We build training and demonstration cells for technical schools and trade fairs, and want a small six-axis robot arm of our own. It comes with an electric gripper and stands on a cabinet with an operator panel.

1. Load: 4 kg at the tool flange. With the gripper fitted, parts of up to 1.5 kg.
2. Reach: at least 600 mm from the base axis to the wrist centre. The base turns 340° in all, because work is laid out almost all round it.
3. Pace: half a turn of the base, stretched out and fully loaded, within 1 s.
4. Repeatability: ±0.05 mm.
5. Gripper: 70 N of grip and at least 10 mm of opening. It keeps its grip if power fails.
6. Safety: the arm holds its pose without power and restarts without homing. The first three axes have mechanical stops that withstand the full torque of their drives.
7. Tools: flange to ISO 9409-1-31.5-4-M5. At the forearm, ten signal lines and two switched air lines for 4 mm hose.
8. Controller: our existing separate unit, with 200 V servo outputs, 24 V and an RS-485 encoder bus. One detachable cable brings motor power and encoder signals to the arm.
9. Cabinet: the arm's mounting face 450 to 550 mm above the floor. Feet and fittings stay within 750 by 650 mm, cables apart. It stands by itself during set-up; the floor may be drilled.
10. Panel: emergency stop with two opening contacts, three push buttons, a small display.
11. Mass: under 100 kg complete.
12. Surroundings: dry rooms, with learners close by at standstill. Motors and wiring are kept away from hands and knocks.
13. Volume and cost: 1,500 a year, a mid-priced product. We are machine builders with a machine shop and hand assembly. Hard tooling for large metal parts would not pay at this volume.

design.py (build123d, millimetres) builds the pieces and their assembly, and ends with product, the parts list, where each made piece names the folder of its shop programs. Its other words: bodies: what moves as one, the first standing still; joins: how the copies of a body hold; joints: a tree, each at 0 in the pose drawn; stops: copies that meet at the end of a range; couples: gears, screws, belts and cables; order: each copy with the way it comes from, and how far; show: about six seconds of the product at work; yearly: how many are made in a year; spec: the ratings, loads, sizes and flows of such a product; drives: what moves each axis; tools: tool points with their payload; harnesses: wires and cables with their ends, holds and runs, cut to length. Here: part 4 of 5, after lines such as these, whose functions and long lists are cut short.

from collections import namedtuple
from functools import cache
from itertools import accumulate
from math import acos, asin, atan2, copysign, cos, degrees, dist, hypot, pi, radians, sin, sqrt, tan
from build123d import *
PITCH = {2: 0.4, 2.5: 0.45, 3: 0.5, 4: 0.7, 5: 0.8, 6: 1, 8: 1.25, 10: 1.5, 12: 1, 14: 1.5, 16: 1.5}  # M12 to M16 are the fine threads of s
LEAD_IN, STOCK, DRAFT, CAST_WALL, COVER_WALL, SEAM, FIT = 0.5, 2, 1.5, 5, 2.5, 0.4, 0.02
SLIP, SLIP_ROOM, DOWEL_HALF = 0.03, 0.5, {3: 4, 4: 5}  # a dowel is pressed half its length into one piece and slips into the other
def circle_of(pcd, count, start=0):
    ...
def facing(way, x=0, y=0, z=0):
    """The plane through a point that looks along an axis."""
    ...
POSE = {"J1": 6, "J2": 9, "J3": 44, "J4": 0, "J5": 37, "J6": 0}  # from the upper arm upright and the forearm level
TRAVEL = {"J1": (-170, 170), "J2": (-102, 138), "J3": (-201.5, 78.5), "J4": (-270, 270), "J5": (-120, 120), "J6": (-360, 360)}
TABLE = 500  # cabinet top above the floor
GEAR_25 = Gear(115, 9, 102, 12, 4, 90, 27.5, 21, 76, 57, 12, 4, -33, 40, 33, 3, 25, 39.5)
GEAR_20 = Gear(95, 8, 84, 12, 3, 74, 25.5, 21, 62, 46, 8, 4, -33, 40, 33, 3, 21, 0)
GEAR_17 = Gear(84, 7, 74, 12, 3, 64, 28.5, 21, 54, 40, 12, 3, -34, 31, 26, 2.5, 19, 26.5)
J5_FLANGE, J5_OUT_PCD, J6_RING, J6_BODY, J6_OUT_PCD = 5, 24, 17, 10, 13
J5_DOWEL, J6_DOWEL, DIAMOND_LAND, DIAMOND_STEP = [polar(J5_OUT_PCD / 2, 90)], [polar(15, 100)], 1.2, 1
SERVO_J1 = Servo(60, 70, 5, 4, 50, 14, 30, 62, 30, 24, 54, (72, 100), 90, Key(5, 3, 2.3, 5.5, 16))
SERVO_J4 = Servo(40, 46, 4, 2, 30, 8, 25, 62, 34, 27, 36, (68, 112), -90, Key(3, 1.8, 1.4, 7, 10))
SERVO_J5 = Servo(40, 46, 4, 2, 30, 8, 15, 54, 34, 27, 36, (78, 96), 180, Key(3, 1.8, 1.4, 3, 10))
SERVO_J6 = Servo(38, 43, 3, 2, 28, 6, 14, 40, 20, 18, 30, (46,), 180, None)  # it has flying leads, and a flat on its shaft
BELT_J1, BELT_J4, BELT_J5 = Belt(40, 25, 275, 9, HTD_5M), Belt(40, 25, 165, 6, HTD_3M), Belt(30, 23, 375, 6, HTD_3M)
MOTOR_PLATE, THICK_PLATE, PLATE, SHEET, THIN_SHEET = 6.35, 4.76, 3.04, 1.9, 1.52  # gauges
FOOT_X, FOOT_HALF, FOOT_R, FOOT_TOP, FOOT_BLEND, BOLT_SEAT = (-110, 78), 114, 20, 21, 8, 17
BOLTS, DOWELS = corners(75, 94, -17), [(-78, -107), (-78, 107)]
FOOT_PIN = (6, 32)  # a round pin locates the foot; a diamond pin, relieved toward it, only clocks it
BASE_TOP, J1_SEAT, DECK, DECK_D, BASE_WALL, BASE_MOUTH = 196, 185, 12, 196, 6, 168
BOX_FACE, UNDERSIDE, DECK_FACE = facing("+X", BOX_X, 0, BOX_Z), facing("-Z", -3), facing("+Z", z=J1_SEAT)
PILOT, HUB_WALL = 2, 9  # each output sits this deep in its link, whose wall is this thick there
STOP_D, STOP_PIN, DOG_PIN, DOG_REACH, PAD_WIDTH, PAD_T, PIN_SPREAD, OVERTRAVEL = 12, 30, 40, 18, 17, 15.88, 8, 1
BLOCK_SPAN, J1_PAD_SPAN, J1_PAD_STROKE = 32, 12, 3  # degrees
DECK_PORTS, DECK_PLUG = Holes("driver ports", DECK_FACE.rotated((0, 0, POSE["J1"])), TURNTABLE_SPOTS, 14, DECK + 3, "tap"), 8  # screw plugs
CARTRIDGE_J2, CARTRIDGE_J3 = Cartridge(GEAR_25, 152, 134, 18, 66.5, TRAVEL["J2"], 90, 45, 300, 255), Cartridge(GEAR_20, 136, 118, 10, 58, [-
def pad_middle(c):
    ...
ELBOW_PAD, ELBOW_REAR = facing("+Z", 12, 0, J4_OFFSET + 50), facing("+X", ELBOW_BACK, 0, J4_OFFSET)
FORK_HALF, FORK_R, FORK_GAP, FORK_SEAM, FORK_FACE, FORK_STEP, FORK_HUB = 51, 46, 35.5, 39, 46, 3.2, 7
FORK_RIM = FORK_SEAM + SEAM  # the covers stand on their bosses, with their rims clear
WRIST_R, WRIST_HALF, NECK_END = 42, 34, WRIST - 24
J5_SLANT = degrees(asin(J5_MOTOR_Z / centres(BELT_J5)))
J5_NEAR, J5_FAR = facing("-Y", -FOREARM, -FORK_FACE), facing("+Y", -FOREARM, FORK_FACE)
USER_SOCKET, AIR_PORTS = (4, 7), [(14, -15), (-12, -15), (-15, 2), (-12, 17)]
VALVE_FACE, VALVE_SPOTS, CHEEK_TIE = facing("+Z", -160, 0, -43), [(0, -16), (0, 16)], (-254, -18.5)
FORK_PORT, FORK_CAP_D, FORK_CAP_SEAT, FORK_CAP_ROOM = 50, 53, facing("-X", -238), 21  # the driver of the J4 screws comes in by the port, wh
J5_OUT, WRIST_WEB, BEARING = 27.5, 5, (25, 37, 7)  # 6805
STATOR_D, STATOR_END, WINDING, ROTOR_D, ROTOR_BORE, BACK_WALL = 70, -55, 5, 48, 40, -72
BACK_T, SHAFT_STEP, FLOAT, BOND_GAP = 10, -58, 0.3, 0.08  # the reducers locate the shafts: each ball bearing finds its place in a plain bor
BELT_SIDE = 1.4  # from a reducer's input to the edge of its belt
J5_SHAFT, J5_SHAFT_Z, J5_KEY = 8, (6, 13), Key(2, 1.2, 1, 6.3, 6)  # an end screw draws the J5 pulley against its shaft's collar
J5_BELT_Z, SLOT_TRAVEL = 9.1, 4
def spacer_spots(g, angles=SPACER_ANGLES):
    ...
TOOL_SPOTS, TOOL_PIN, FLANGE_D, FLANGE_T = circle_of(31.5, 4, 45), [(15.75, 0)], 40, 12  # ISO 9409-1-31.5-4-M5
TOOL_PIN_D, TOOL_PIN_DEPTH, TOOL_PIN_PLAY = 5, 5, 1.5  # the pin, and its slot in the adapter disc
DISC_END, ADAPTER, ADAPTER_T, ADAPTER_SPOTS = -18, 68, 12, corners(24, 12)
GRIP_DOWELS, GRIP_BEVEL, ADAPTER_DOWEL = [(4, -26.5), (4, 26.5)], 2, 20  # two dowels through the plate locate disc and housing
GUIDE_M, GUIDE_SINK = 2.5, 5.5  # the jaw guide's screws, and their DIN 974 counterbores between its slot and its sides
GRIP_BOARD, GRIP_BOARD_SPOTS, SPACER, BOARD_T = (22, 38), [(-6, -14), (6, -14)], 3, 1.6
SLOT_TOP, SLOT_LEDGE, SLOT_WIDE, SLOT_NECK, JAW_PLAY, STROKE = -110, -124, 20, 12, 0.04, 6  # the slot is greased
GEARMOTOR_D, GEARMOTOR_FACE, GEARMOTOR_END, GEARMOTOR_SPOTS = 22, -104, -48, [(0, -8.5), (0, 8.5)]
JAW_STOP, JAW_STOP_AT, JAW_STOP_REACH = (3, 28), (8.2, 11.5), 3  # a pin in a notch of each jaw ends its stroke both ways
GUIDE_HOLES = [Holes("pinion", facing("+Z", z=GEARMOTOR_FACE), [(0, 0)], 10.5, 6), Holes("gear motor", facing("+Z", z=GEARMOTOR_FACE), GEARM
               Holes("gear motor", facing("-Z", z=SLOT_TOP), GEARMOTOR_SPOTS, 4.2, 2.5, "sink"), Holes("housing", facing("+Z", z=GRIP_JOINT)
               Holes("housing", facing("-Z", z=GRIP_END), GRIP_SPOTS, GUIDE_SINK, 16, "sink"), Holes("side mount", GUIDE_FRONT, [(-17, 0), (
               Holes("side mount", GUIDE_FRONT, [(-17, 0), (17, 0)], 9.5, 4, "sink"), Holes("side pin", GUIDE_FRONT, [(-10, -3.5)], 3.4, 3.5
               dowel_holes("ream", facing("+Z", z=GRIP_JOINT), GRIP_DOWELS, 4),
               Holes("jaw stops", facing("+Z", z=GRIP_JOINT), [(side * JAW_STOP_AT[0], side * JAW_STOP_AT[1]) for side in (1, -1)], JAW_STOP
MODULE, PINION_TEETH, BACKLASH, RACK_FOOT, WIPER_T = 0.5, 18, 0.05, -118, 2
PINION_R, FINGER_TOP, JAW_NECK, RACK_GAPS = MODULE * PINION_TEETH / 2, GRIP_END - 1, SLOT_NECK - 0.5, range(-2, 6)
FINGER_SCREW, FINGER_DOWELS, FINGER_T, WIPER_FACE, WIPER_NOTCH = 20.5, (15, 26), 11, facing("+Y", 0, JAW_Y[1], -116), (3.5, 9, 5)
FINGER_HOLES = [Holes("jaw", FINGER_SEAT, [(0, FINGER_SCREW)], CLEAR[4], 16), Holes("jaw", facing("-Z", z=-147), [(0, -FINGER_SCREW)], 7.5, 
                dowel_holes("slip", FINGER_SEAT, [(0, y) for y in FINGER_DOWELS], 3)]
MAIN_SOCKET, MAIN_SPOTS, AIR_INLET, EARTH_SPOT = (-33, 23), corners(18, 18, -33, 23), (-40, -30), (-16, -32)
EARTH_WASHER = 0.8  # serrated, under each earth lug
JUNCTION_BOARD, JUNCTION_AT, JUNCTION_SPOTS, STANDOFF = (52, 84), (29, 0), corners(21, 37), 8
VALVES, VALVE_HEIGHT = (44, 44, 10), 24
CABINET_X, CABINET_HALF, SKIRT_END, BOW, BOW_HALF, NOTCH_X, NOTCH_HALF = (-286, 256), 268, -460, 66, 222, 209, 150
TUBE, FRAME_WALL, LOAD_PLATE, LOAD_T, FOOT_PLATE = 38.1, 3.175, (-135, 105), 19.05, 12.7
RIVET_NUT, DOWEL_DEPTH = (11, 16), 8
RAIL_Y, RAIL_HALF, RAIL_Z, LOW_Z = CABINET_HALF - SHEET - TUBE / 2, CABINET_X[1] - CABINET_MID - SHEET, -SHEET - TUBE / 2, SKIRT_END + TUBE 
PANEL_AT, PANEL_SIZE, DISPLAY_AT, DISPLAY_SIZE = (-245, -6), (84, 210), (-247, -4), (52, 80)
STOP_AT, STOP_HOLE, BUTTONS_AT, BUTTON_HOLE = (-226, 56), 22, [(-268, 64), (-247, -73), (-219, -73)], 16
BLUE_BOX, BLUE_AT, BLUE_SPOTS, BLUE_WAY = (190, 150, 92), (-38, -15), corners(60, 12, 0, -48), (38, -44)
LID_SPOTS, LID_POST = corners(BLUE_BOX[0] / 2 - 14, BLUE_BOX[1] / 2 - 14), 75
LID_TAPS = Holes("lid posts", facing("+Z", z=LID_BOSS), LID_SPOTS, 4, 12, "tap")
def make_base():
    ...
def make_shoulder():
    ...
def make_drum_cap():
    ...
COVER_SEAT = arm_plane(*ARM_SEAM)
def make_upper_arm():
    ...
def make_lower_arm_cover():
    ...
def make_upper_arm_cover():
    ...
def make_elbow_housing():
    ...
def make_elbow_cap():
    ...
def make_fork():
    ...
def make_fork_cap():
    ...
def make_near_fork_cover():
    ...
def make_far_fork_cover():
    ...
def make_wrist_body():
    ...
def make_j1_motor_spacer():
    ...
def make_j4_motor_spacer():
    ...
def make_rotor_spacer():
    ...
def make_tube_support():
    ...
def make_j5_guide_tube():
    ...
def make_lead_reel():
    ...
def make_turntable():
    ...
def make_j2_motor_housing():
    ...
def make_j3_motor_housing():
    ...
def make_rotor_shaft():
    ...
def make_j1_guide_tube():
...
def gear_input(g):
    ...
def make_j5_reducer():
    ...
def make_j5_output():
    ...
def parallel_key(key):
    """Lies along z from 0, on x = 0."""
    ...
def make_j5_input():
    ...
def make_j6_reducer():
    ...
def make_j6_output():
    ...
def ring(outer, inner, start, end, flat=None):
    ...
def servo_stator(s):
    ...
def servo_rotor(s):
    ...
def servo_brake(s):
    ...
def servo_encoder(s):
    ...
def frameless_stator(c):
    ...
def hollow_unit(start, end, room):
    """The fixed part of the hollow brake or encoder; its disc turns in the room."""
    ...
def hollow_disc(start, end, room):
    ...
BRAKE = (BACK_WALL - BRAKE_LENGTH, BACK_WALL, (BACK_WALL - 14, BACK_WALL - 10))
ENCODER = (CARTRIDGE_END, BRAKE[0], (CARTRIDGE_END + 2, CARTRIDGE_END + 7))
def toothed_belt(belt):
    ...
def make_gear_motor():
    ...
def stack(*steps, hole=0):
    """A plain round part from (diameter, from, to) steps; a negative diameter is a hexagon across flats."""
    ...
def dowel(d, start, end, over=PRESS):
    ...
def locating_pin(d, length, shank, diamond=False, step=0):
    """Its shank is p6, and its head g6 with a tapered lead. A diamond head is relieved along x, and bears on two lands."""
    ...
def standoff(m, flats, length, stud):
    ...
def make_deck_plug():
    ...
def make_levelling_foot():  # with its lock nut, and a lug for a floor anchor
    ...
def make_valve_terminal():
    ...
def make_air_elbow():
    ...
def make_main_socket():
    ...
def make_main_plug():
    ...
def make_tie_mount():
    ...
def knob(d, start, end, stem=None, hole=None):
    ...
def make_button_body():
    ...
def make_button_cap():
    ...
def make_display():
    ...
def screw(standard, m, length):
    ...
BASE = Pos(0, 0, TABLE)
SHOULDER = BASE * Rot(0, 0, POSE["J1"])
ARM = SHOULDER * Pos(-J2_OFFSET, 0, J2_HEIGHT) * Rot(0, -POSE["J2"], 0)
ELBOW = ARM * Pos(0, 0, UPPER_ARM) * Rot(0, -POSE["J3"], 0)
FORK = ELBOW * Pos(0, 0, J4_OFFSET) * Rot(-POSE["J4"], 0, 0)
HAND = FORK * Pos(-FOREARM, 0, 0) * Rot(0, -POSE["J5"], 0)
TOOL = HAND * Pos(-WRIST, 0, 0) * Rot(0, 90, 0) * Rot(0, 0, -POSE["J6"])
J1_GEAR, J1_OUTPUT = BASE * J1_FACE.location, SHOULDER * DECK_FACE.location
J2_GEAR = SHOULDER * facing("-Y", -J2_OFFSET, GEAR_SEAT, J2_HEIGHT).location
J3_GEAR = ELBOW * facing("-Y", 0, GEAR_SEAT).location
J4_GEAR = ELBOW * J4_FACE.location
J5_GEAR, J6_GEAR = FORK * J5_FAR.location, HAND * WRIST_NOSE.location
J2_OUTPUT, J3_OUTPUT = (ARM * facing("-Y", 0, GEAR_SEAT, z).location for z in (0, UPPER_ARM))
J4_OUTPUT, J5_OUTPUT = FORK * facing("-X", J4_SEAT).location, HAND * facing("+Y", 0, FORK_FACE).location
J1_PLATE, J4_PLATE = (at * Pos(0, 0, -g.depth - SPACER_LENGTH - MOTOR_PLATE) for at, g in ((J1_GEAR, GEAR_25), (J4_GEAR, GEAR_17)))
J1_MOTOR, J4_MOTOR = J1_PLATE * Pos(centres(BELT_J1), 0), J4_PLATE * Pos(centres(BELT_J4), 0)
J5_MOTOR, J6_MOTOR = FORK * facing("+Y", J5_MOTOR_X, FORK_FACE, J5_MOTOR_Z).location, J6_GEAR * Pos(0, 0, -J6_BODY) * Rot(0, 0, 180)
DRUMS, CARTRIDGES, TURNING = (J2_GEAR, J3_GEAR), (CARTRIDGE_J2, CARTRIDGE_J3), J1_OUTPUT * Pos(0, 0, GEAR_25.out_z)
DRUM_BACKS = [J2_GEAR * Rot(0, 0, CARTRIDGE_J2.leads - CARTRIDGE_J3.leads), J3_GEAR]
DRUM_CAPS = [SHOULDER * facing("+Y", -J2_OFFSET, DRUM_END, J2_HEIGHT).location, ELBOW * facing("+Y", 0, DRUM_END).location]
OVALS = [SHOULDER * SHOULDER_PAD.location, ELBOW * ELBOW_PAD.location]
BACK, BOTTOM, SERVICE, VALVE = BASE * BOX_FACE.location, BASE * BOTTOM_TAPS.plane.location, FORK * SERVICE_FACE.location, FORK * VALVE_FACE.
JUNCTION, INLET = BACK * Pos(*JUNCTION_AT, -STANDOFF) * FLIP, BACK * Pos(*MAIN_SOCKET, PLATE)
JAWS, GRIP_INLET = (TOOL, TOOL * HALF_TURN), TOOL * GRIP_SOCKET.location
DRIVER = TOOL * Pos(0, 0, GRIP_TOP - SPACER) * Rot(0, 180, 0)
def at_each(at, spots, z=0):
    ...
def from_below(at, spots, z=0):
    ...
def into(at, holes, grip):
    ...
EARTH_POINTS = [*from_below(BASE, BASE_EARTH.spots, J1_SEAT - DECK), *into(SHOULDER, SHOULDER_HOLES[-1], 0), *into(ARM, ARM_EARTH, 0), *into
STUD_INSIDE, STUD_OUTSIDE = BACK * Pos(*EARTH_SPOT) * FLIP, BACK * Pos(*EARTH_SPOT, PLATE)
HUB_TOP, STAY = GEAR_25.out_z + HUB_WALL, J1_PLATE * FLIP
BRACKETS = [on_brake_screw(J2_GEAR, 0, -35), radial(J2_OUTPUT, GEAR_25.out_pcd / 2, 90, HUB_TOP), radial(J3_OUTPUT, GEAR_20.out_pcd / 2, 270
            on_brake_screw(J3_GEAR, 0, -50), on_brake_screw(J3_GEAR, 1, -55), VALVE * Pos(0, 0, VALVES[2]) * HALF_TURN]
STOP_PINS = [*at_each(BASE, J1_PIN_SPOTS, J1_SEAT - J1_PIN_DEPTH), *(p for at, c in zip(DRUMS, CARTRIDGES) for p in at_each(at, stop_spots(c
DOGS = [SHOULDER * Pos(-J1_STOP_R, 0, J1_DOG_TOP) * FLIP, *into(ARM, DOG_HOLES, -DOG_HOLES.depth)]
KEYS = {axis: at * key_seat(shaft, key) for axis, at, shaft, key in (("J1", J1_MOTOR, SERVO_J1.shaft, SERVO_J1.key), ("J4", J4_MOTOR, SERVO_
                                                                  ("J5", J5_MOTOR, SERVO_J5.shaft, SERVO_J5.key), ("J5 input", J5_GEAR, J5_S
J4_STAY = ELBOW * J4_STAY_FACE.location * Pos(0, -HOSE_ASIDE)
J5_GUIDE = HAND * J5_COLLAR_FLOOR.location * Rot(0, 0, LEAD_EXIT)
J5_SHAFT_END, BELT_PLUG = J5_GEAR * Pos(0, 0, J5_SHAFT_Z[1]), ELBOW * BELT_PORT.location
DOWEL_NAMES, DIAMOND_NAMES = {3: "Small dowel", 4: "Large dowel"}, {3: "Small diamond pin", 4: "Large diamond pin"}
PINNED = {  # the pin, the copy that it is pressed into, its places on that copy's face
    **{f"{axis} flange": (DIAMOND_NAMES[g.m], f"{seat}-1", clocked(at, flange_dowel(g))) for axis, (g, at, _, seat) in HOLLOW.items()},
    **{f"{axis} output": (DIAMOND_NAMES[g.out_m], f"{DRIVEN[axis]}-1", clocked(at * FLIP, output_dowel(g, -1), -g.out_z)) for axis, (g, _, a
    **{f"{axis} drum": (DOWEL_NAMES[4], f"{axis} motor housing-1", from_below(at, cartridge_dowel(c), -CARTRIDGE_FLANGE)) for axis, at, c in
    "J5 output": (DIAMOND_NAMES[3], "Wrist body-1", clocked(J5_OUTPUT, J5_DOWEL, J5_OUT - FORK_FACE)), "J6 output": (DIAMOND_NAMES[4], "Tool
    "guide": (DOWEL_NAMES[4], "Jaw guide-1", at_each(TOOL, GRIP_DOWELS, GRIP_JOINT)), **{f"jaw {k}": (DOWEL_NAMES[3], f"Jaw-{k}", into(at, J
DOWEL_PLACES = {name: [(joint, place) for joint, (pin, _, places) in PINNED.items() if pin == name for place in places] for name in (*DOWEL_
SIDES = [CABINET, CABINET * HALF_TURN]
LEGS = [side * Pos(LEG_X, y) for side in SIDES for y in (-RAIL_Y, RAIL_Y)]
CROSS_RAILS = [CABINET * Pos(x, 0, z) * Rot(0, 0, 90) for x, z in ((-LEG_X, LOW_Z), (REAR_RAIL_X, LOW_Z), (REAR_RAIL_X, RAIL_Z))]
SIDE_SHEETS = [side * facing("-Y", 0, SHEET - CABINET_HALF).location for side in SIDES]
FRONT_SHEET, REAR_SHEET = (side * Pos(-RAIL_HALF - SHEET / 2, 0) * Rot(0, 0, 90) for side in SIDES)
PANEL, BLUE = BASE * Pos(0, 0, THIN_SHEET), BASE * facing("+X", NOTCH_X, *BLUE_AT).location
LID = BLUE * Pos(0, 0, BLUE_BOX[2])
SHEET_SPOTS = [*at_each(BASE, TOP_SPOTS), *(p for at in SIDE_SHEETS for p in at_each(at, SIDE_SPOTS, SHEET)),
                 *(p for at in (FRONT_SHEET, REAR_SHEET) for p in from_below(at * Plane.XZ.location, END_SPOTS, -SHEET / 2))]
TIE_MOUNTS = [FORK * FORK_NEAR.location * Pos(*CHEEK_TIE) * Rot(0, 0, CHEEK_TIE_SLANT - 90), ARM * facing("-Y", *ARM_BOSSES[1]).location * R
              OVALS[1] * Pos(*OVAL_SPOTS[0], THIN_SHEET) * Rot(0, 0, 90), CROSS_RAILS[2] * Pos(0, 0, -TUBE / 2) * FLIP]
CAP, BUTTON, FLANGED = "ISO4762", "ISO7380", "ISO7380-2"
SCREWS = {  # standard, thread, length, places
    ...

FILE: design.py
    "Guide screw": (CAP, GUIDE_M, 30, into(TOOL, GUIDE_HOLES[4], -GUIDE_HOLES[4].depth)),
    "Gear motor screw": (CAP, 2, 8, into(TOOL, GUIDE_HOLES[2], -GUIDE_HOLES[2].depth)),
    "Finger screw": (CAP, 4, 16, [p for at in JAWS for p in into(at, FINGER_HOLES[1], -FINGER_HOLES[1].depth)]),

    "Wiper screw": (BUTTON, 3, 6, [at * WIPER_FACE.location * Pos(0, 0, WIPER_T) for at in JAWS]),
}


def each(piece, places):
    return [place * piece for place in places]


def screws(name):
    return each(screw(*SCREWS[name][:3]), SCREWS[name][3])


def dowels(d):
    return each(dowel(d, 0, 2 * DOWEL_HALF[d]), [place * Pos(0, 0, -DOWEL_HALF[d]) for _, place in DOWEL_PLACES[DOWEL_NAMES[d]]])


def diamond_pins(d):
    return each(locating_pin(d, 2 * DOWEL_HALF[d], DOWEL_HALF[d], diamond=True, step=DIAMOND_STEP), [place * Pos(0, 0, -DOWEL_HALF[d]) for _, place in DOWEL_PLACES[DIAMOND_NAMES[d]]])


BEARINGS = [*(at * Pos(0, 0, BACK_WALL + FLOAT) for at in DRUMS), HAND * facing("-Y", 0, BEARING[2] - WRIST_HALF).location]

if __name__ == "__main__":
    assembly = Compound(children=[
        *each(make_side_rail(), [side * Pos(0, -RAIL_Y, RAIL_Z) for side in SIDES]),  # Side rail
        *each(make_low_rail(), [side * Pos(0, -RAIL_Y, LOW_Z) for side in SIDES]),  # Low rail
        *each(make_cross_rail(), CROSS_RAILS),  # Cross rail
        *each(make_leg(), [at * Plane((0, 0, 0), (0, 0, 1), (1, 0, 0)).location for at in LEGS]),  # Leg
        *each(make_foot_plate(), [at * Pos(0, 0, SKIRT_END - FOOT_PLATE) for at in LEGS]),  # Foot plate
        *each(make_levelling_foot(), [at * Pos(0, 0, -TABLE) for at in LEGS]),  # Levelling foot
        BASE * Pos(0, 0, -SHEET - LOAD_T) * make_load_plate(),  # Load plate-1
        BASE * Pos(0, 0, -SHEET) * make_top_sheet(),  # Top sheet-1
        *each(make_side_sheet(), SIDE_SHEETS),  # Side sheet
        FRONT_SHEET * make_front_sheet(),  # Front sheet-1
        REAR_SHEET * make_rear_sheet(),  # Rear sheet-1
        *each(ring(RIVET_NUT[0], 8, -RIVET_NUT[1], 0), [at * Pos(0, 0, -SHEET) for at in SHEET_SPOTS]),  # Rivet nut
        BASE * make_operator_panel(),  # Operator panel-1
        BASE * Pos(*DISPLAY_AT) * make_display(),  # Display-1
        PANEL * Pos(*STOP_AT) * stack((STOP_HOLE, -40, 0), (26, 0, 4), hole=(12, -8, 4)),  # Stop switch-1
        PANEL * Pos(*STOP_AT) * knob(27, 7, 21, (12, -4, 7)),  # Stop button-1
        PANEL * Pos(*STOP_AT, -THIN_SHEET - SHEET) * ring(29, STOP_HOLE, -6, 0),  # Stop nut-1
        PANEL * Pos(*BUTTONS_AT[0]) * make_button_body(),  # Amber switch-1
        PANEL * Pos(*BUTTONS_AT[1]) * make_button_body(),  # Red switch-1
        PANEL * Pos(*BUTTONS_AT[2]) * make_button_body(),  # Green switch-1
        *each(ring(21, BUTTON_HOLE, -4, 0), at_each(PANEL, BUTTONS_AT, -THIN_SHEET - SHEET)),  # Button nut
        PANEL * Pos(*BUTTONS_AT[0]) * make_button_cap(),  # Amber button-1
        PANEL * Pos(*BUTTONS_AT[1]) * make_button_cap(),  # Red button-1
        PANEL * Pos(*BUTTONS_AT[2]) * make_button_cap(),  # Green button-1
        BLUE * make_junction_box(),  # Junction box-1
        *each(stack((-7, 0, 3.2), hole=(4, 0, 3.2)), from_below(BLUE, BLUE_SPOTS, -SHEET)),  # Box nut
        *each(standoff(4, 7, LID_POST, 8), into(BLUE, LID_TAPS, 0)),  # Lid post
        LID * make_box_lid(),  # Box lid-1
        LID * Pos(*BLUE_WAY, 3) * stack((12, -9, 0), (-15, 0, 3), (12, 3, 13)),  # Panel socket-1
        LID * Pos(*BLUE_WAY) * stack((-15, -3, 0), hole=(12, -3, 0)),  # Socket nut-1
        BASE * Pos(*DOWELS[0], -SHEET - DOWEL_DEPTH) * locating_pin(*FOOT_PIN, DOWEL_DEPTH),  # Foot dowel-1
        BASE * Pos(*DOWELS[1], -SHEET - DOWEL_DEPTH) * Rot(0, 0, 90) * locating_pin(*FOOT_PIN, DOWEL_DEPTH, diamond=True),  # Diamond pin-1
        *each(ring(20, 10.5, 0, 2), at_each(BASE, BOLTS, BOLT_SEAT)),  # Foot washer
        BASE * make_base(),  # Base-1
        *each(make_deck_plug(), from_below(BASE * DECK_PORTS.plane.location, DECK_PORTS.spots, 1 - DECK)),  # Deck plug
        BOTTOM * make_bottom_plate(),  # Bottom plate-1
        BACK * make_connector_plate(),  # Connector plate-1
        INLET * make_main_socket(),  # Main socket-1
        INLET * make_main_plug(),  # Main plug-1
        BACK * Pos(*AIR_INLET, PLATE) * stack((12, -12, 0), (-14, 0, 4), (9.5, 4, 12), hole=(4, 2, 12)),  # Air inlet-1
        *each(ring(8, 4.3, 0, EARTH_WASHER), [*EARTH_POINTS, STUD_INSIDE, STUD_OUTSIDE]),  # Earth washer
        STUD_OUTSIDE * Pos(0, 0, EARTH_WASHER) * stack((-7, 0, 3.2), hole=(4, 0, 3.2)),  # Earth nut-1
        *each(stack((3, -4, 0), (-5.5, 0, STANDOFF), hole=(3, 2, STANDOFF)), from_below(BACK * Pos(*JUNCTION_AT), JUNCTION_SPOTS)),  # Board standoff
        JUNCTION * make_junction_board(),  # Junction board-1
        *each(make_cable_bracket(), BRACKETS),  # Cable bracket
        STAY * make_harness_stay(),  # Harness stay-1
        J4_STAY * make_j4_stay(),  # J4 stay-1
        *each(make_tie_mount(), TIE_MOUNTS),  # Tie mount
        *each(dowel(STOP_D, 0, STOP_PIN, -FIT), STOP_PINS),  # Stop pin
        *each(dowel(STOP_D, 0, DOG_PIN, -FIT), DOGS),  # Dog pin
        J1_GEAR * make_stop_block(),  # Stop block-1
        *each(make_j1_stop_pad(), [J1_GEAR * Rot(0, 0, side * (BLOCK_SPAN + J1_PAD_SPAN) / 2) for side in (-1, 1)]),  # J1 stop pad
        BASE * DECK_FACE.location * make_stop_ring(),  # Stop ring-1
        J2_GEAR * Rot(0, 0, pad_middle(CARTRIDGE_J2)) * make_j2_stop_pad(),  # J2 stop pad-1
        J3_GEAR * Rot(0, 0, pad_middle(CARTRIDGE_J3)) * make_j3_stop_pad(),  # J3 stop pad-1
        *dowels(3),  # Small dowel
        *dowels(4),  # Large dowel
        *diamond_pins(3),  # Small diamond pin
        *diamond_pins(4),  # Large diamond pin
        KEYS["J1"] * parallel_key(SERVO_J1.key),  # J1 motor key-1
        *each(parallel_key(SERVO_J4.key), [KEYS["J4"], KEYS["J5"]]),  # Motor key
        KEYS["J5 input"] * parallel_key(J5_KEY),  # J5 key-1
        J1_GEAR * gear_housing(GEAR_25),  # J1 reducer-1
        SHOULDER * Pos(0, 0, J1_SEAT) * gear_output(GEAR_25),  # J1 reducer output-1
        J1_GEAR * gear_input(GEAR_25),  # J1 wave generator-1
        J1_MOTOR * servo_stator(SERVO_J1),  # J1 stator-1
        J1_MOTOR * servo_rotor(SERVO_J1),  # J1 rotor-1
        J1_MOTOR * servo_brake(SERVO_J1),  # J1 brake-1
        J1_MOTOR * servo_encoder(SERVO_J1),  # J1 encoder-1
        J1_PLATE * make_j1_motor_plate(),  # J1 motor plate-1
        J1_GEAR * make_j1_pulley(),  # J1 pulley-1
        J1_MOTOR * make_j1_motor_pulley(),  # J1 motor pulley-1
        J1_GEAR * Pos(0, 0, GEAR_25.in_z - BELT_SIDE - BELT_J1.width) * toothed_belt(BELT_J1),  # J1 belt-1
        J1_GEAR * make_j1_motor_spacer(),  # J1 motor spacer-1
        TURNING * make_turntable(),  # Turntable-1
        TURNING * Pos(0, 0, HUB_WALL) * make_j1_guide_tube(),  # J1 guide tube-1
        SHOULDER * make_shoulder(),  # Shoulder-1
        J2_GEAR * gear_housing(GEAR_25),  # J2 reducer-1
        J2_OUTPUT * gear_output(GEAR_25),  # J2 reducer output-1
        J2_GEAR * gear_input(GEAR_25),  # J2 wave generator-1
        J2_GEAR * make_j2_motor_housing(),  # J2 motor housing-1
        J2_GEAR * frameless_stator(CARTRIDGE_J2),  # J2 stator-1
        J2_GEAR * ring(ROTOR_D, ROTOR_BORE, STATOR_END, STATOR_END + CARTRIDGE_J2.stack),  # J2 rotor-1
        J3_GEAR * gear_housing(GEAR_20),  # J3 reducer-1
        J3_OUTPUT * gear_output(GEAR_20),  # J3 reducer output-1
        J3_GEAR * gear_input(GEAR_20),  # J3 wave generator-1
        J3_GEAR * make_j3_motor_housing(),  # J3 motor housing-1
        J3_GEAR * frameless_stator(CARTRIDGE_J3),  # J3 stator-1
        J3_GEAR * ring(ROTOR_D, ROTOR_BORE, STATOR_END, STATOR_END + CARTRIDGE_J3.stack),  # J3 rotor-1
        *each(make_rotor_shaft(), DRUMS),  # Rotor shaft
        J3_GEAR * make_rotor_spacer(),  # Rotor spacer-1
        *each(hollow_unit(*BRAKE), DRUM_BACKS),  # Hollow brake
        *each(hollow_disc(*BRAKE), DRUMS),  # Brake disc
        *each(hollow_unit(*ENCODER), DRUM_BACKS),  # Hollow encoder
        *each(hollow_disc(*ENCODER), DRUMS),  # Code disc
        *each(ring(BEARING[1], 29.3, 0, BEARING[2]), BEARINGS),  # Bearing outer ring
        *each(ring(28.8, BEARING[0], 0, BEARING[2]), BEARINGS),  # Bearing inner ring
        *each(make_drum_guide_tube(), [at * Pos(0, 0, HUB_TOP) for at in (J2_OUTPUT, J3_OUTPUT)]),  # Drum guide tube
        *each(make_tube_support(), DRUMS),  # Tube support
        *each(make_drum_cap(), DRUM_CAPS),  # Drum cap
        *each(make_oval_plate(), OVALS),  # Oval plate
        ARM * make_upper_arm(),  # Upper arm-1
        ARM * COVER_SEAT.location * make_lower_arm_cover(),  # Lower arm cover-1
        ARM * COVER_SEAT.location * make_upper_arm_cover(),  # Upper arm cover-1
        ELBOW * make_elbow_housing(),  # Elbow housing-1
        ELBOW * ELBOW_REAR.location * make_elbow_cap(),  # Elbow cap-1
        J4_GEAR * gear_housing(GEAR_17),  # J4 reducer-1
        J4_OUTPUT * gear_output(GEAR_17),  # J4 reducer output-1
        J4_GEAR * gear_input(GEAR_17),  # J4 wave generator-1
        J4_MOTOR * servo_stator(SERVO_J4),  # J4 stator-1
        J4_MOTOR * servo_rotor(SERVO_J4),  # J4 rotor-1
        J4_MOTOR * servo_brake(SERVO_J4),  # J4 brake-1
        J4_MOTOR * servo_encoder(SERVO_J4),  # J4 encoder-1
        J4_PLATE * make_j4_motor_plate(),  # J4 motor plate-1
        J4_GEAR * make_j4_motor_spacer(),  # J4 motor spacer-1
        BELT_PLUG * stack((16, -6, 0), (20, 0, 3), hole=(5, 0.5, 3)),  # Belt plug-1
        J4_GEAR * make_j4_pulley(),  # J4 pulley-1
        J4_MOTOR * make_j4_motor_pulley(),  # J4 motor pulley-1
        J4_GEAR * Pos(0, 0, GEAR_17.in_z - BELT_SIDE - BELT_J4.width) * toothed_belt(BELT_J4),  # J4 belt-1
        J4_OUTPUT * Pos(0, 0, GEAR_17.out_z + FORK_HUB) * make_j4_guide_tube(),  # J4 guide tube-1
        FORK * make_fork(),  # Fork-1
        FORK * FORK_CAP_SEAT.location * make_fork_cap(),  # Fork cap-1
        FORK * facing("-Y", 0, -FORK_RIM).location * make_near_fork_cover(),  # Near fork cover-1
        FORK * facing("+Y", 0, FORK_RIM).location * make_far_fork_cover(),  # Far fork cover-1
        VALVE * make_valve_terminal(),  # Valve terminal-1
        SERVICE * make_service_plate(),  # Service plate-1
        SERVICE * Pos(*USER_SOCKET, SERVICE_T) * stack((12, -8, 0), (-15, 0, 3), (12, 3, 13)),  # User socket-1
        SERVICE * Pos(*USER_SOCKET, SERVICE_T) * knob(24, 3, 19, hole=(12, 3, 14)),  # Socket cap-1
        *each(make_air_elbow(), at_each(SERVICE, AIR_PORTS[:2], SERVICE_T)),  # Air elbow
        *each(stack((5, -3, 0), (-7, 0, 3)), at_each(SERVICE, AIR_PORTS[2:], SERVICE_T)),  # Port plug
        *each(stack((5, -3, 0), (-8, 0, 4), (8, 4, 12)), from_below(SERVICE, AIR_PORTS)),  # Air fitting
        J5_GEAR * make_j5_reducer(),  # J5 reducer-1
        J5_OUTPUT * make_j5_output(),  # J5 reducer output-1
        J5_GEAR * make_j5_input(),  # J5 wave generator-1
        J5_MOTOR * servo_stator(SERVO_J5),  # J5 stator-1
        J5_MOTOR * servo_rotor(SERVO_J5),  # J5 rotor-1
        J5_MOTOR * servo_brake(SERVO_J5),  # J5 brake-1
        J5_MOTOR * servo_encoder(SERVO_J5),  # J5 encoder-1
        J5_MOTOR * make_j5_motor_plate(),  # J5 motor plate-1
        J5_GEAR * make_j5_pulley(),  # J5 pulley-1
        J5_SHAFT_END * ring(12, 4.3, 0, 1),  # End washer-1
        J5_MOTOR * make_j5_motor_pulley(),  # J5 motor pulley-1
        J5_GEAR * Pos(0, 0, J5_BELT_Z) * Rot(0, 0, -J5_SLANT) * toothed_belt(BELT_J5),  # J5 belt-1
        FORK * J5_NEAR.location * make_journal(),  # Journal-1
        J5_GUIDE * make_j5_guide_tube(),  # J5 guide tube-1
        J5_GUIDE * make_lead_reel(),  # Lead reel-1
        HAND * make_wrist_body(),  # Wrist body-1
        J6_GEAR * make_j6_reducer(),  # J6 reducer-1
        TOOL * make_j6_output(),  # J6 reducer output-1
        J6_MOTOR * ring(SERVO_J6.pilot - 0.6, SERVO_J6.shaft + FIT, 2.5, SERVO_J6.reach, (-4, 2.5 + FIT / 2)),  # J6 wave generator-1
        J6_MOTOR * servo_stator(SERVO_J6),  # J6 stator-1
        J6_MOTOR * servo_rotor(SERVO_J6),  # J6 rotor-1
        J6_MOTOR * servo_brake(SERVO_J6),  # J6 brake-1
        J6_MOTOR * servo_encoder(SERVO_J6),  # J6 encoder-1
        TOOL * make_tool_flange(),  # Tool flange-1
        TOOL * Pos(*TOOL_PIN[0], -4.5) * dowel(TOOL_PIN_D, 0, 10),  # Tool pin-1
        TOOL * make_adapter_disc(),  # Adapter disc-1
        TOOL * make_adapter_plate(),  # Adapter plate-1
        *each(dowel(4, 0, ADAPTER_DOWEL), at_each(TOOL, GRIP_DOWELS, DISC_END - (ADAPTER_T + ADAPTER_DOWEL) / 2)),  # Adapter dowel
        *each(ring(6, 3.2, -SPACER, 0), at_each(DRIVER, GRIP_BOARD_SPOTS)),  # Board spacer
        DRIVER * make_gripper_board(),  # Gripper board-1
        TOOL * make_gripper_housing(),  # Gripper housing-1
        GRIP_INLET * stack((12, -7, 0), (-17, 0, 3), (12, 3, 12)),  # Gripper socket-1
        GRIP_INLET * stack((15, 4, 17), hole=(12, 4, 12)),  # Plug nut-1
        GRIP_INLET * stack((16, 17, 40), (12, 40, 52)),  # Gripper plug-1
        TOOL * make_jaw_guide(),  # Jaw guide-1
        TOOL * make_gear_motor(),  # Gear motor-1
        TOOL * d_shaft(FIT, RACK_FOOT + 0.5, GEARMOTOR_FACE + 9.8),  # Gear motor shaft-1
        TOOL * make_pinion(),  # Pinion-1
        *each(make_jaw(), JAWS),  # Jaw
        *each(dowel(JAW_STOP[0], 0, JAW_STOP[1]), [at * Pos(*JAW_STOP_AT, SLOT_TOP - JAW_STOP_REACH) for at in JAWS]),  # Jaw stop
        *each(make_wiper(), [at * WIPER_FACE.location for at in JAWS]),  # Wiper
        *each(make_finger(), JAWS),  # Finger
        *screws("Sheet screw"),  # Sheet screw
        *screws("Box screw"),  # Box screw
        *screws("Lid screw"),  # Lid screw
        *screws("Foot bolt"),  # Foot bolt
        *screws("Bottom screw"),  # Bottom screw
        *screws("Connector plate screw"),  # Connector plate screw
        *screws("Socket screw"),  # Socket screw
        *screws("Earth screw"),  # Earth screw
        *screws("Earth stud"),  # Earth stud
        *screws("Board screw"),  # Board screw
        *screws("J1 flange screw"),  # J1 flange screw
        *screws("J1 output screw"),  # J1 output screw
        *screws("Turntable screw"),  # Turntable screw
        *screws("J1 pulley screw"),  # J1 pulley screw
        *screws("J1 plate screw"),  # J1 plate screw
        *screws("J1 motor screw"),  # J1 motor screw
        *screws("Bracket screw"),  # Bracket screw
        *screws("Set screw"),  # Set screw
        *screws("End screw"),  # End screw
        *screws("Spacer screw"),  # Spacer screw
        *screws("J2 flange screw"),  # J2 flange screw
        *screws("J3 flange screw"),  # J3 flange screw
        *screws("Shaft screw"),  # Shaft screw
        *screws("Brake screw"),  # Brake screw
        *screws("Cartridge screw"),  # Cartridge screw
        *screws("Arm screw"),  # Arm screw
        *screws("Drum cap screw"),  # Drum cap screw
        *screws("Arm cover screw"),  # Arm cover screw
        *screws("Elbow cap screw"),  # Elbow cap screw
        *screws("Oval plate screw"),  # Oval plate screw
        *screws("Tie mount screw"),  # Tie mount screw
        *screws("J4 flange screw"),  # J4 flange screw
        *screws("J4 output screw"),  # J4 output screw
        *screws("J4 pulley screw"),  # J4 pulley screw
        *screws("J4 plate screw"),  # J4 plate screw
        *screws("J4 motor screw"),  # J4 motor screw
        *screws("J5 flange screw"),  # J5 flange screw
        *screws("J5 output screw"),  # J5 output screw
        *screws("J5 plate screw"),  # J5 plate screw
        *screws("J5 motor screw"),  # J5 motor screw
        *screws("Journal screw"),  # Journal screw
        *screws("Valve screw"),  # Valve screw
        *screws("Service screw"),  # Service screw
        *screws("Fork cover screw"),  # Fork cover screw
        *screws("J6 motor screw"),  # J6 motor screw
        *screws("J6 ring screw"),  # J6 ring screw
        *screws("Flange screw"),  # Flange screw
        *screws("Disc screw"),  # Disc screw
        *screws("Adapter screw"),  # Adapter screw
        *screws("Housing screw"),  # Housing screw
        *screws("Driver screw"),  # Driver screw
        *screws("Guide screw"),  # Guide screw
        *screws("Gear motor screw"),  # Gear motor screw
        *screws("Finger screw"),  # Finger screw
        *screws("Wiper screw"),  # Wiper screw
    ])


# ---------------------------------------------------------------- the product

def point(at, x=0, y=0, z=0):
    return [round(v, 3) for v in (at * Pos(x, y, z)).position]


def way(at, x=0, y=0, z=1):
    return [round(v, 6) for v in (at * Pos(x, y, z)).position - at.position]


def copies(*names):
    """"Leg" is Leg-1; ("Leg", 2, 4) is Leg-2 to Leg-4; a screw's name alone is all of its copies."""
    spans = [n if isinstance(n, tuple) else (n, 1, len(SCREWS[n][3]) if n in SCREWS else 1) for n in names]
    return [f"{span[0]}-{k}" for span in spans for k in range(span[1], span[-1] + 1)]


def made(material, finish, *names):
    return {name: {"folder": name.lower().replace(" ", "_"), "material": material, "finish": finish} for name in names}


def bought(what, material, finish, grams, threads=()):
    return {"bought": what, "material": material, "finish": finish, "grams": grams, **({"threads": threads} if threads else {})}


def thread(d, start, end, spots=((0, 0),), male=False, pitch=None):
    return [{"male": male, "d": d, "pitch": pitch or PITCH[d], "from": [x, y, start], "to": [x, y, end]} for x, y in spots]


def reducer(axis, what, grams, threads, finish="grey steel"):
    parts = zip(("reducer", "reducer output", "wave generator"), (finish, "bright steel", "bright steel"), grams, threads)
    return {f"{axis} {part}": bought(f"strain wave reducer, {what}, crossed roller output bearing and seals", "alloy steel", look, g, t) for part, look, g, t in parts}


def hollow_threads(g):
    return (thread(4, -g.depth, 7 - g.depth, spacer_spots(g)) if g.post_r else [], thread(g.out_m, g.out_z, g.out_z - 8, circle_of(g.out_pcd, g.out_screws)),
            thread(g.in_m, g.in_z, -g.depth, circle_of(g.in_pcd, 6)))


def servo(axis, what, grams):
    parts = zip(("stator", "rotor", "brake", "encoder"), ("aluminium", "steel", "steel", "PBT-GF30"), ("black paint", "bright steel", "dark grey paint", "#b02020 plastic"), grams)
    return {f"{axis} {part}": bought(f"AC servo motor 200 V {what}, 6000 rpm, 24 V brake, 17 bit absolute encoder", material, look, g) for part, material, look, g in parts}


WHITE, WHITE_ABS, GREY, ANODISED = "#ecebe8 paint", "#ecebe8 plastic", "#c9d1da paint", "aluminium"
BRAKE_UNIT, ENCODER_UNIT = "spring-applied brake 1.5 N m, 24 V, hollow, 55 x 16", "absolute encoder 17 bit, multi-turn, hollow, 55 x 9"
STOP_UNIT, BUTTON_UNIT = "emergency stop button 22 mm, twist release, 2 NC", "panel push button 16 mm, momentary, 24 V"
BUTTON_COLOURS = {"Amber": "#f5a818", "Red": "#e0262a", "Green": "#189a58"}
HIGH_TENSILE = {"Arm screw", "Flange screw", "J6 ring screw", *(f"J{k} flange screw" for k in range(1, 6)), *(f"J{k} output screw" for k in (1, 4, 5))}  # on the reducers
GEARMOTOR = "planetary gear motor 22 mm, 24 V 12 W, 103 to 1, 1.2 N m at 0.5 A, with spring-applied holding brake"
PLUG_UNIT = "circular cable plug M12, 4 poles"

PIECES = {
    **made("aluminium A356", WHITE, "Base", "Shoulder", "Upper arm", "Elbow housing", "Fork", "Wrist body"),
    **made("ABS", WHITE_ABS, "Drum cap", "Lower arm cover", "Upper arm cover", "Elbow cap", "Fork cap", "Near fork cover", "Far fork cover"),
    **made("ABS", "#1f3263 plastic", "Junction box", "Box lid"),
    **made("aluminium 6061-T6", ANODISED, "Turntable", "J2 motor housing", "J3 motor housing", "Service plate", "Adapter disc", "Adapter plate", "Gripper housing", "Finger",
           "Tube support", "Rotor spacer", "J1 motor plate", "J4 motor plate", "J1 motor spacer", "J4 motor spacer",
           *(f"{axis} {wheel}" for axis in ("J1", "J4", "J5") for wheel in ("pulley", "motor pulley"))),
    **made("aluminium 6061-T6", "#3c4048 anodised aluminium", "Jaw guide"),
    **made("steel C45", "blackened steel", "Rotor shaft", "Journal", "Tool flange"),
    **made("alloy steel 42CrMo4", "blackened steel", "Jaw", "Pinion"),  # cut from bar that is sold hardened and tempered
    **made("wear steel 450 HB", "blackened steel", "Stop ring"), **made("aluminium 5052-H32", "aluminium", "Stop block"),  # the block's horns give way before the ring's tooth
    **made("rubber", "black rubber", "J1 stop pad", "J2 stop pad", "J3 stop pad"),  # polyurethane, 95 Shore A
    **made("acetal (POM)", "white plastic", "J1 guide tube", "Drum guide tube", "J4 guide tube", "J5 guide tube", "Lead reel"),
    **made("acetal (POM)", "#1272b8 plastic", "Wiper"),
    **made("mild steel S235", "zinc steel", "J5 motor plate"),
    **made("steel DC01", "zinc steel", "Bottom plate", "Connector plate", "Cable bracket", "Harness stay", "J4 stay"),
    **made("stainless steel 304", "stainless steel", "Oval plate", "Operator panel"),
    **made("mild steel S235", GREY, "Side rail", "Low rail", "Cross rail", "Leg", "Foot plate", "Load plate"),
    **made("steel DC01", GREY, "Side sheet", "Front sheet", "Rear sheet"),
    **made("steel DC01", "#e6e9f0 paint", "Top sheet"),
    **made("FR4", "green", "Junction board", "Gripper board"),
    **reducer("J1", "hollow unit 25, 50 to 1, 39 N m", (1428, 420, 200), hollow_threads(GEAR_25)),
    **reducer("J2", "high-torque hollow unit 25, 120 to 1, 87 N m", (1428, 420, 200), hollow_threads(GEAR_25)),
    **reducer("J3", "hollow unit 20, 100 to 1, 40 N m", (938, 276, 120), hollow_threads(GEAR_20)),
    **reducer("J4", "hollow unit 17, 50 to 1, 16 N m", (680, 200, 120), hollow_threads(GEAR_17)),
    **reducer("J5", "flat unit 14, 80 to 1, 7.8 N m", (230, 100, 40), ([], thread(3, J5_OUT - FORK_FACE, J5_OUT - FORK_FACE + 6, circle_of(J5_OUT_PCD, 6)), thread(4, J5_SHAFT_Z[1] - 0.2, 4))),
    **reducer("J6", "flat unit 14, 50 to 1, 5.4 N m", (330, 75, 30), (thread(3, -J6_BODY, 6 - J6_BODY, motor_spots(SERVO_J6)), thread(3, FLANGE_T, FLANGE_T + 6.5, circle_of(J6_OUT_PCD, 6)), []), "blackened steel"),
    **servo("J1", "400 W, 1.27 N m", (780, 260, 360, 70)), **servo("J4", "100 W, 0.32 N m", (320, 95, 160, 40)),
    **servo("J5", "50 W, 0.16 N m, short shaft", (240, 70, 160, 40)), **servo("J6", "50 W, 0.16 N m, short frame and shaft", (180, 45, 100, 25)),
    **{f"{axis} {part}": bought(f"frameless torque motor 70 x {size}, 200 V", "steel", look, g) for axis, size, grams in (("J2", "18, bore 40, 1.25 N m", (290, 75)), ("J3", "10, bore 40, 0.75 N m", (190, 42)))
       for part, look, g in zip(("stator", "rotor"), ("copper", "bright steel"), grams)},
    "Hollow brake": bought(BRAKE_UNIT, "steel", "zinc steel", 150), "Brake disc": bought(BRAKE_UNIT, "steel", "blackened steel", 30),
    "Hollow encoder": bought(ENCODER_UNIT, "aluminium", "#b02020 paint", 30), "Code disc": bought(ENCODER_UNIT, "steel", "bright steel", 15),
    "Bearing outer ring": {"bought": "BEARING 6805"}, "Bearing inner ring": {"bought": "BEARING 6805"},
    **{f"{axis} belt": bought(f"timing belt HTD {b.tooth.pitch}M, {b.width} wide, endless, {b.length} long", "rubber", "black rubber", 9) for axis, b in (("J1", BELT_J1), ("J4", BELT_J4), ("J5", BELT_J5))},
    "Lid post": bought(f"hexagon standoff M4 x {LID_POST}, male and female", "steel", "zinc steel", 25, thread(4, 0, -8, male=True) + thread(4, LID_POST, LID_POST - 9)),
    "Board standoff": bought("hexagon standoff M3 x 8, male and female", "brass", "nickel", 2, thread(3, 0, -4, male=True) + thread(3, STANDOFF, 2)),
    "Board spacer": bought("spacer sleeve 3.2 x 6 x 3", "PA6", "white plastic", 0.1),
    **{name: bought(f"hardened and ground dowel pin 12 h7 x {length}", "steel", "bright steel", round(0.89 * length)) for name, length in (("Stop pin", STOP_PIN), ("Dog pin", DOG_PIN))},
    **{name: bought(f"parallel key DIN 6885 A {key.width} x {key.width} x {key.length}", "steel", "bright steel", g) for name, key, g in (("J1 motor key", SERVO_J1.key, 3), ("Motor key", SERVO_J4.key, 0.7), ("J5 key", J5_KEY, 0.2))},
    "End washer": bought("large washer ISO 7093 for M4", "steel", "zinc steel", 0.8),
    "Deck plug": bought("hexagon socket screw plug DIN 906 M14 x 1.5, coated with sealant", "steel", "zinc steel", 7, thread(DECK_PORTS.d, 0, -DECK_PLUG, male=True)),
    "Belt plug": bought("blanking plug M16 x 1.5", "PA6", "#d5d5d2 plastic", 2, thread(16, 0, -6, male=True)),
    "Tie mount": bought("cable tie mount for an M4 screw", "PA6", "#d8d2bd plastic", 1),
    "Main socket": bought("circular flange socket M40, 68 poles, 250 V", "zinc", "dark grey paint", 90, thread(36, 18, 5, male=True, pitch=1.5)),
    "Main plug": bought("circular cable plug M40, 68 poles, 250 V", "zinc", "black paint", 210, thread(36, 7, 18, pitch=1.5)),
    "Air inlet": bought("push-in bulkhead union M12 x 1, 4 mm tube", "brass", "nickel", 15, thread(12, 0, -12, male=True)),
    "Air elbow": bought("push-in elbow with throttle M5, 4 mm tube", "brass", "nickel", 9, thread(5, 0, -3, male=True)),
    "Port plug": bought("blanking screw M5 with gasket", "brass", "nickel", 1.5, thread(5, 0, -3, male=True)),
    "Air fitting": bought("push-in fitting M5, 4 mm tube", "brass", "nickel", 3, thread(5, 0, -3, male=True)),
    "Valve terminal": bought("valve terminal, two 5/2 double-solenoid valves 10 mm, 24 V 0.4 W, silenced exhaust", "aluminium", "#8d949c paint", 95, thread(4, 0, 8, VALVE_SPOTS) + thread(4, VALVES[2], 2)),
    "User socket": bought("circular panel socket M12, 12 poles", "brass", "nickel", 14, thread(12, 0, -8, male=True) + thread(12, 3, 13, male=True)),
    "Socket cap": bought("screw cap for an M12 socket", "PA6", "#d0342c plastic", 5, thread(12, 3, 14)),
    "Gripper socket": bought("circular panel socket M12, 4 poles", "brass", "nickel", 14, thread(12, 0, -7, male=True) + thread(12, 3, 12, male=True)),
    "Gripper plug": bought(PLUG_UNIT, "PA6", "black plastic", 10), "Plug nut": bought(PLUG_UNIT, "brass", "nickel", 8, thread(12, 4, 12)),
    "Panel socket": bought("circular panel socket M12, 17 poles", "brass", "nickel", 15, thread(12, 0, -9, male=True)),
    "Socket nut": bought("panel nut M12 x 1", "brass", "nickel", 2, thread(12, 0, -3)),
    "Gear motor": bought(GEARMOTOR, "steel", "bright steel", 95, thread(2, GEARMOTOR_FACE, GEARMOTOR_FACE + 5.5, GEARMOTOR_SPOTS)), "Gear motor shaft": bought(GEARMOTOR, "steel", "bright steel", 3),
    "Stop switch": bought(STOP_UNIT, "PA6", "#e3d24a plastic", 30, thread(STOP_HOLE, 0, -14, male=True, pitch=1)), "Stop button": bought(STOP_UNIT, "PA6", "#d0342c plastic", 8),
    "Stop nut": bought("knurled ring nut M22 x 1", "PA6", "black plastic", 2, thread(STOP_HOLE, 0, -6, pitch=1)),
    **{f"{colour} switch": bought(f"{BUTTON_UNIT}, {colour.lower()}", "PA6", "black plastic", 8, thread(BUTTON_HOLE, 0, -12, male=True, pitch=1)) for colour in BUTTON_COLOURS},
    "Button nut": bought("knurled ring nut M16 x 1", "PA6", "black plastic", 1, thread(BUTTON_HOLE, 0, -4, pitch=1)),
    **{f"{colour} button": bought(f"{BUTTON_UNIT}, {colour.lower()}", "PC", f"{shade} plastic", 1) for colour, shade in BUTTON_COLOURS.items()},
    "Display": bought("touch display module 3.5 inch, 24 V 2 W, RS-485, self-adhesive rim", "PC", "#8e9598 plastic", 70),
    "Levelling foot": bought("bolt-down levelling foot M10 x 44 with lock nut, base 80 with anchor lug, 500 kg", "steel", "zinc steel", 320, thread(10, TABLE + SKIRT_END - FOOT_PLATE, 60, male=True)),
    "Rivet nut": bought("knurled rivet nut M8, flush head, for 3 mm walls", "steel", "zinc steel", 5, thread(8, 0, -RIVET_NUT[1])),
    "Foot washer": {"bought": "ISO7089 M10"}, "Box nut": {"bought": "ISO4032 M4"}, "Earth nut": {"bought": "ISO4032 M4"},
    "Earth washer": bought("serrated lock washer DIN 6798 A for M4", "steel", "zinc steel", 0.2),
    **{name: bought("hardened locating pin {} x {}, shank p6, {} head g6".format(*FOOT_PIN, head), "steel", "blackened steel", g) for name, head, g in (("Foot dowel", "round", 7), ("Diamond pin", "diamond", 6))},
    "Tool pin": {"bought": f"ISO2338 {TOOL_PIN_D}x10"}, "Adapter dowel": {"bought": f"ISO2338 4x{ADAPTER_DOWEL}"}, "Jaw stop": {"bought": "ISO2338 {}x{}".format(*JAW_STOP)},
    **{name: {"bought": f"ISO2338 {d}x{2 * DOWEL_HALF[d]}"} for d, name in DOWEL_NAMES.items()},
    **{DIAMOND_NAMES[d]: bought(f"hardened locating pin, {2 * DOWEL_HALF[d]} long, shank {d + DIAMOND_STEP} p6, diamond head {d} g6", "steel", "blackened steel", g) for d, g in ((3, 0.6), (4, 1.1))},
    **{name: {"bought": f"{standard} M{m}x{length}" + " 12.9" * (name in HIGH_TENSILE), "finish": "blackened steel" if name in HIGH_TENSILE else "zinc steel"}
       for name, (standard, m, length, _) in SCREWS.items() if standard != FLANGED},
    "Sheet screw": bought("flanged button head screw M8 x 20", "steel", "zinc steel", 11, thread(8, 0, -20, male=True)),
}


def dowels_of(joint):
    name = PINNED[joint][0]
    return [f"{name}-{k}" for k, (where, _) in enumerate(DOWEL_PLACES[name], 1) if where == joint]


def motor(axis, parts=("stator", "rotor", "brake", "encoder")):
    return [f"{axis} {part}" for part in parts]


def share(name, k, count=1):
    """The copies of a shared piece that go into the J2 drum (k = 1) or the J3 drum (k = 2)."""
    return name, (k - 1) * count + 1, k * count


def drum_fixed(k):
    return [*motor(f"J{k + 1}", ("reducer", "motor housing", "stator", "flange screw", "stop pad")), *((name, k) for name in ("Hollow brake", "Hollow encoder", "Tube support", "Bearing outer ring", "Drum cap")),
            share("Brake screw", k, 3), share("Cartridge screw", k, 8), share("Drum cap screw", k, 4), share("Stop pin", k + 1, 2), DRUM_BRACKETS[k], ("Earth washer", 2 * k), ("Earth screw", 2 * k)]


def drum_rotor(k):
    return [*motor(f"J{k + 1}", ("wave generator", "rotor")), *((name, k) for name in ("Rotor shaft", "Brake disc", "Code disc", "Bearing inner ring")), share("Shaft screw", k, 6)]


CASE, UNIT = ("stator", "brake", "encoder"), ("reducer", "reducer output", "wave generator")
DRUM_BRACKETS, MOTOR_KEYS = {1: ("Cable bracket", 1), 2: ("Cable bracket", 4, 5)}, {"J1": "J1 motor key", "J4": ("Motor key", 1), "J5": ("Motor key", 2)}
BODIES = {
    "base": copies("Base"),
    "shoulder": copies("Shoulder", "Turntable", "J1 reducer output", "J1 output screw", "Turntable screw", "J1 guide tube", "Dog pin", "Oval plate", ("Oval plate screw", 1, 2), *drum_fixed(1)),
    "upper arm": copies("Upper arm", "Lower arm cover", "Upper arm cover", "Arm cover screw", "Arm screw", "J2 reducer output", "J3 reducer output", ("Drum guide tube", 1, 2),
                        ("Cable bracket", 2, 3), ("Dog pin", 2, 3), ("Earth washer", 3), ("Earth screw", 3), ("Tie mount", 2), ("Tie mount screw", 2)),
    "elbow": copies("Elbow housing", "Elbow cap", "Elbow cap screw", ("Oval plate", 2), ("Oval plate screw", 3), ("Tie mount", 3), ("Tie mount screw", 3), *drum_fixed(2), "J4 motor spacer", ("Spacer screw", 4, 6), "Belt plug",
                    "J4 stay", ("Bracket screw", 4), *motor("J4", (*CASE, "reducer", "flange screw", "motor plate", "plate screw", "motor screw", "belt"))),
    "fork": copies("Fork", "Fork cap", "Near fork cover", "Far fork cover", "Fork cover screw", *motor("J4", ("reducer output", "output screw", "guide tube")), "Journal", "Journal screw", ("Bearing inner ring", 3),
                   "Valve terminal", "Valve screw", "Service plate", "Service screw", "User socket", "Socket cap", ("Air elbow", 1, 2), ("Port plug", 1, 2), ("Air fitting", 1, 4), ("Cable bracket", 6), ("Bracket screw", 3),
                   "Tie mount", ("Tie mount screw", 1), ("Earth washer", 5), ("Earth screw", 5), *motor("J5", (*CASE, "reducer", "flange screw", "motor plate", "plate screw", "motor screw", "belt"))),
    "wrist": copies("Wrist body", "J5 guide tube", "Lead reel", "J5 reducer output", "J5 output screw", ("Bearing outer ring", 3), *motor("J6", (*CASE, "reducer", "motor screw", "ring screw"))),
    "tool": copies("Tool flange", "J6 reducer output", "Flange screw", "Tool pin", "Adapter disc", "Disc screw", "Adapter plate", "Adapter screw", ("Board spacer", 1, 2), "Gripper board", "Driver screw",
                   "Gripper housing", "Housing screw", "Gripper socket", "Gripper plug", "Plug nut", ("Adapter dowel", 1, 2), ("Jaw stop", 1, 2), "Jaw guide", "Guide screw", "Gear motor", "Gear motor screw"),
    **{f"jaw {k}": copies(("Jaw", k), ("Wiper", k), ("Wiper screw", k), ("Finger", k), ("Finger screw", k)) for k in (1, 2)},
    "pinion": copies("Pinion", "Gear motor shaft"),
    **{f"{axis} motor": copies(*motor(axis, ("rotor", "motor pulley")), MOTOR_KEYS[axis], ("Set screw", k)) for k, axis in enumerate(("J1", "J4", "J5"), 1)},
    **{f"{axis} input": copies(*motor(axis, ("wave generator", "pulley", "pulley screw"))) for axis in ("J1", "J4")},
    "J5 input": copies(*motor("J5", ("wave generator", "pulley", "key")), "End washer", "End screw"),
    "J2 input": copies(*drum_rotor(1)), "J3 input": copies(*drum_rotor(2), "Rotor spacer"), "J6 input": copies("J6 rotor", "J6 wave generator"),
}
BODIES = {name: members + [pin for joint, (_, seat, _) in PINNED.items() if seat in members for pin in dowels_of(joint)] for name, members in BODIES.items()}

# Each axis: its frame, the sense of its z, the link that carries the drive, reducer ratio, rated and peak N m, degrees a second
Drive = namedtuple("Drive", "at sense carrier ratio rated peak speed")
AXES = {"J1": Drive(J1_GEAR, 1, "base", -50, 39, 98, 425), "J2": Drive(J2_GEAR, 1, "shoulder", -120, 87, 217, 283), "J3": Drive(J3_GEAR, 1, "elbow", 100, 40, 82, 309),
        "J4": Drive(J4_GEAR, 1, "elbow", -50, 16, 34, 425), "J5": Drive(J5_GEAR, -1, "fork", -80, 7.8, 23, 327), "J6": Drive(J6_GEAR, 1, "wrist", -50, 5.4, 16, 680)}
BELTED = {"J1": J1_MOTOR, "J4": J4_MOTOR, "J5": J5_MOTOR}


def hinge(name, on, moves, at, sense, **more):
    return {"name": name, "type": "hinge", "on": on, "moves": moves, "at": point(at), "axis": way(at, z=sense), **more}


JOINTS = [*(hinge(axis, on, moves, d.at, d.sense, range=[end - POSE[axis] for end in TRAVEL[axis]]) for (axis, d), on, moves in zip(AXES.items(), BODIES, list(BODIES)[1:])),
          *(hinge(f"{axis} input", d.carrier, f"{axis} input", d.at, d.sense) for axis, d in AXES.items()),
          *(hinge(f"{axis} motor", AXES[axis].carrier, f"{axis} motor", at, AXES[axis].sense) for axis, at in BELTED.items()),
          hinge("grip", "tool", "pinion", TOOL, -1, range=[0, round(degrees(STROKE / PINION_R))]),
          *({"name": f"jaw {k}", "type": "slide", "on": "tool", "moves": f"jaw {k}", "at": point(at, 0, 20, RACK_FOOT), "axis": way(at, 0, -1, 0), "range": [0, STROKE]} for k, at in enumerate(JAWS, 1))]
COUPLES = [*({"follows": f"{axis} input", "drive": axis, "ratio": d.ratio, "between": copies(*motor(axis, UNIT[:0:-1])), "unit": True} for axis, d in AXES.items()),
           *({"follows": f"{axis} motor", "drive": f"{axis} input", "between": copies(*motor(axis, ("motor pulley", "pulley"))), "belt": f"{axis} belt-1"} for axis in BELTED),
           *({"follows": f"jaw {k}", "drive": "grip", "ratio": radians(PINION_R), "between": [f"Jaw-{k}", "Pinion-1"]} for k in (1, 2))]
NUT_TUBES = copies(*3 * ["Side rail"], *3 * [("Side rail", 2)], *(tube for k in (1, 2) for tube in 3 * [("Side rail", k)] + 2 * [("Low rail", k)]), *(("Leg", k) for k in (4, 4, 3, 3, 2, 2, 1, 1)))
PIN_SEATS = copies(*2 * ["Base"], *2 * ["J2 motor housing"], *2 * ["J3 motor housing"], "Shoulder", *2 * ["Upper arm"])
JOINS = [*([f"Leg-{leg}", other, "weld"] for leg, side in enumerate((1, 2, 2, 1), 1) for other in (f"Side rail-{side}", f"Low rail-{side}", f"Foot plate-{leg}")),  # MAG fillets
         *([piece, f"{rail}-{side}", "weld"] for side in (1, 2) for piece, rail in (("Load plate-1", "Side rail"), ("Cross rail-3", "Side rail"), ("Cross rail-2", "Low rail"))),
         *(["Cross rail-1", f"Leg-{leg}", "weld"] for leg in (3, 4)),
         *([pin, "Load plate-1", "press"] for pin in copies("Foot dowel", "Diamond pin")), ["Tool pin-1", "Tool flange-1", "press"], ["Display-1", "Top sheet-1", "glue"],
         *([f"Rivet nut-{k}", tube, "crimp"] for k, tube in enumerate(NUT_TUBES, 1)),
         *([f"{colour} button-1", f"{colour} switch-1", "press"] for colour in BUTTON_COLOURS),  # each lens comes fitted, and moves with its switch's plunger
         *([pin, seat, "glue"] for pin, seat in zip(copies(("Stop pin", 1, 6), ("Dog pin", 1, 3)), PIN_SEATS)),  # retaining compound in H7 holes
         *([f"J{k} stop pad-1", pin, "glue"] for k in (2, 3) for pin in copies(share("Stop pin", k, 2))), *([f"J1 stop pad-{k}", "Stop block-1", "glue"] for k in (1, 2)),
         ["Stop block-1", "Base-1", "rests"], ["Stop ring-1", "Base-1", "rests"],  # shut in by the deck's rim and the shoulder
         *([pin, seat, "press"] for joint, (_, seat, _) in PINNED.items() for pin in dowels_of(joint)),
         *(join for k in (1, 2) for join in ([f"Adapter dowel-{k}", "Adapter plate-1", "press"], [f"Jaw stop-{k}", "Jaw guide-1", "press"])),
         ["Rotor spacer-1", "Rotor shaft-2", "glue"], ["J5 guide tube-1", "Wrist body-1", "press"], ["Lead reel-1", "J5 guide tube-1", "press"],
         ["Fork cap-1", "Fork-1", "glue"],  # bedded in sealant on its ledge; the wrist stands in front of it
         ["J1 guide tube-1", "Turntable-1", "press"], ["J4 guide tube-1", "Fork-1", "press"],
         *(join for k in (1, 2) for join in ([f"Drum guide tube-{k}", "Upper arm-1", "press"], [f"J{k + 1} stator-1", f"J{k + 1} motor housing-1", "glue"],
                                             [f"J{k + 1} rotor-1", f"Rotor shaft-{k}", "glue"], [f"Bearing inner ring-{k}", f"Rotor shaft-{k}", "press"],
                                             [f"Bearing outer ring-{k}", f"J{k + 1} motor housing-1", "glue"], [f"Code disc-{k}", f"Rotor shaft-{k}", "glue"])),
         ["Bearing outer ring-3", "Wrist body-1", "glue"], ["Bearing inner ring-3", "Journal-1", "glue"],  # the compound sets once the wrist has found its place
         ["J6 wave generator-1", "J6 rotor-1", "glue"], ["Pinion-1", "Gear motor shaft-1", "glue"]]  # flats carry the torque


def put(at, travel, *names):
    """A step that comes in along the z of a frame; a negative travel comes from below."""
    return {"put": list(names) if str(names[0])[0] == "@" else copies(*names), "from": way(at, z=copysign(1, travel)), "travel": abs(travel)}


def along(at, what, *moves):
    return {"put": what, "path": [way(at, *move) for move in moves]}


def through_window(k):
    return along(BRACKETS[k - 1], copies(("Cable bracket", k)), (0, 0, 5), (-25, 0, 0), (0, 0, 110))


def drive_in(name, first=1, last=None):
    _, _, length, places = SCREWS[name]
    return put(places[first - 1], max(length + 1, 15), (name, first, last or len(places)))


def group(name, first, *steps):
    return {"group": name, "steps": [{"put": copies(*first)}, *steps]}


def dowels_in(joint):
    return {"put": dowels_of(joint), "from": way(PINNED[joint][2][0]), "travel": 15}


def key_in(axis, name):
    return {"put": copies(name), "from": way(KEYS[axis], 1, 0, 0), "travel": 10}


def earth(k, travel=15):
    return [put(EARTH_POINTS[k - 1], travel, (name, k)) for name in ("Earth washer", "Earth screw")]


def belt_motor(axis, k):
    return group(f"{axis} motor", motor(axis), key_in(axis, MOTOR_KEYS[axis]), put(BELTED[axis], 30, f"{axis} motor pulley"), drive_in("Set screw", k, k),
                 put(BELTED[axis], 30, f"{axis} motor plate"), drive_in(f"{axis} motor screw"))
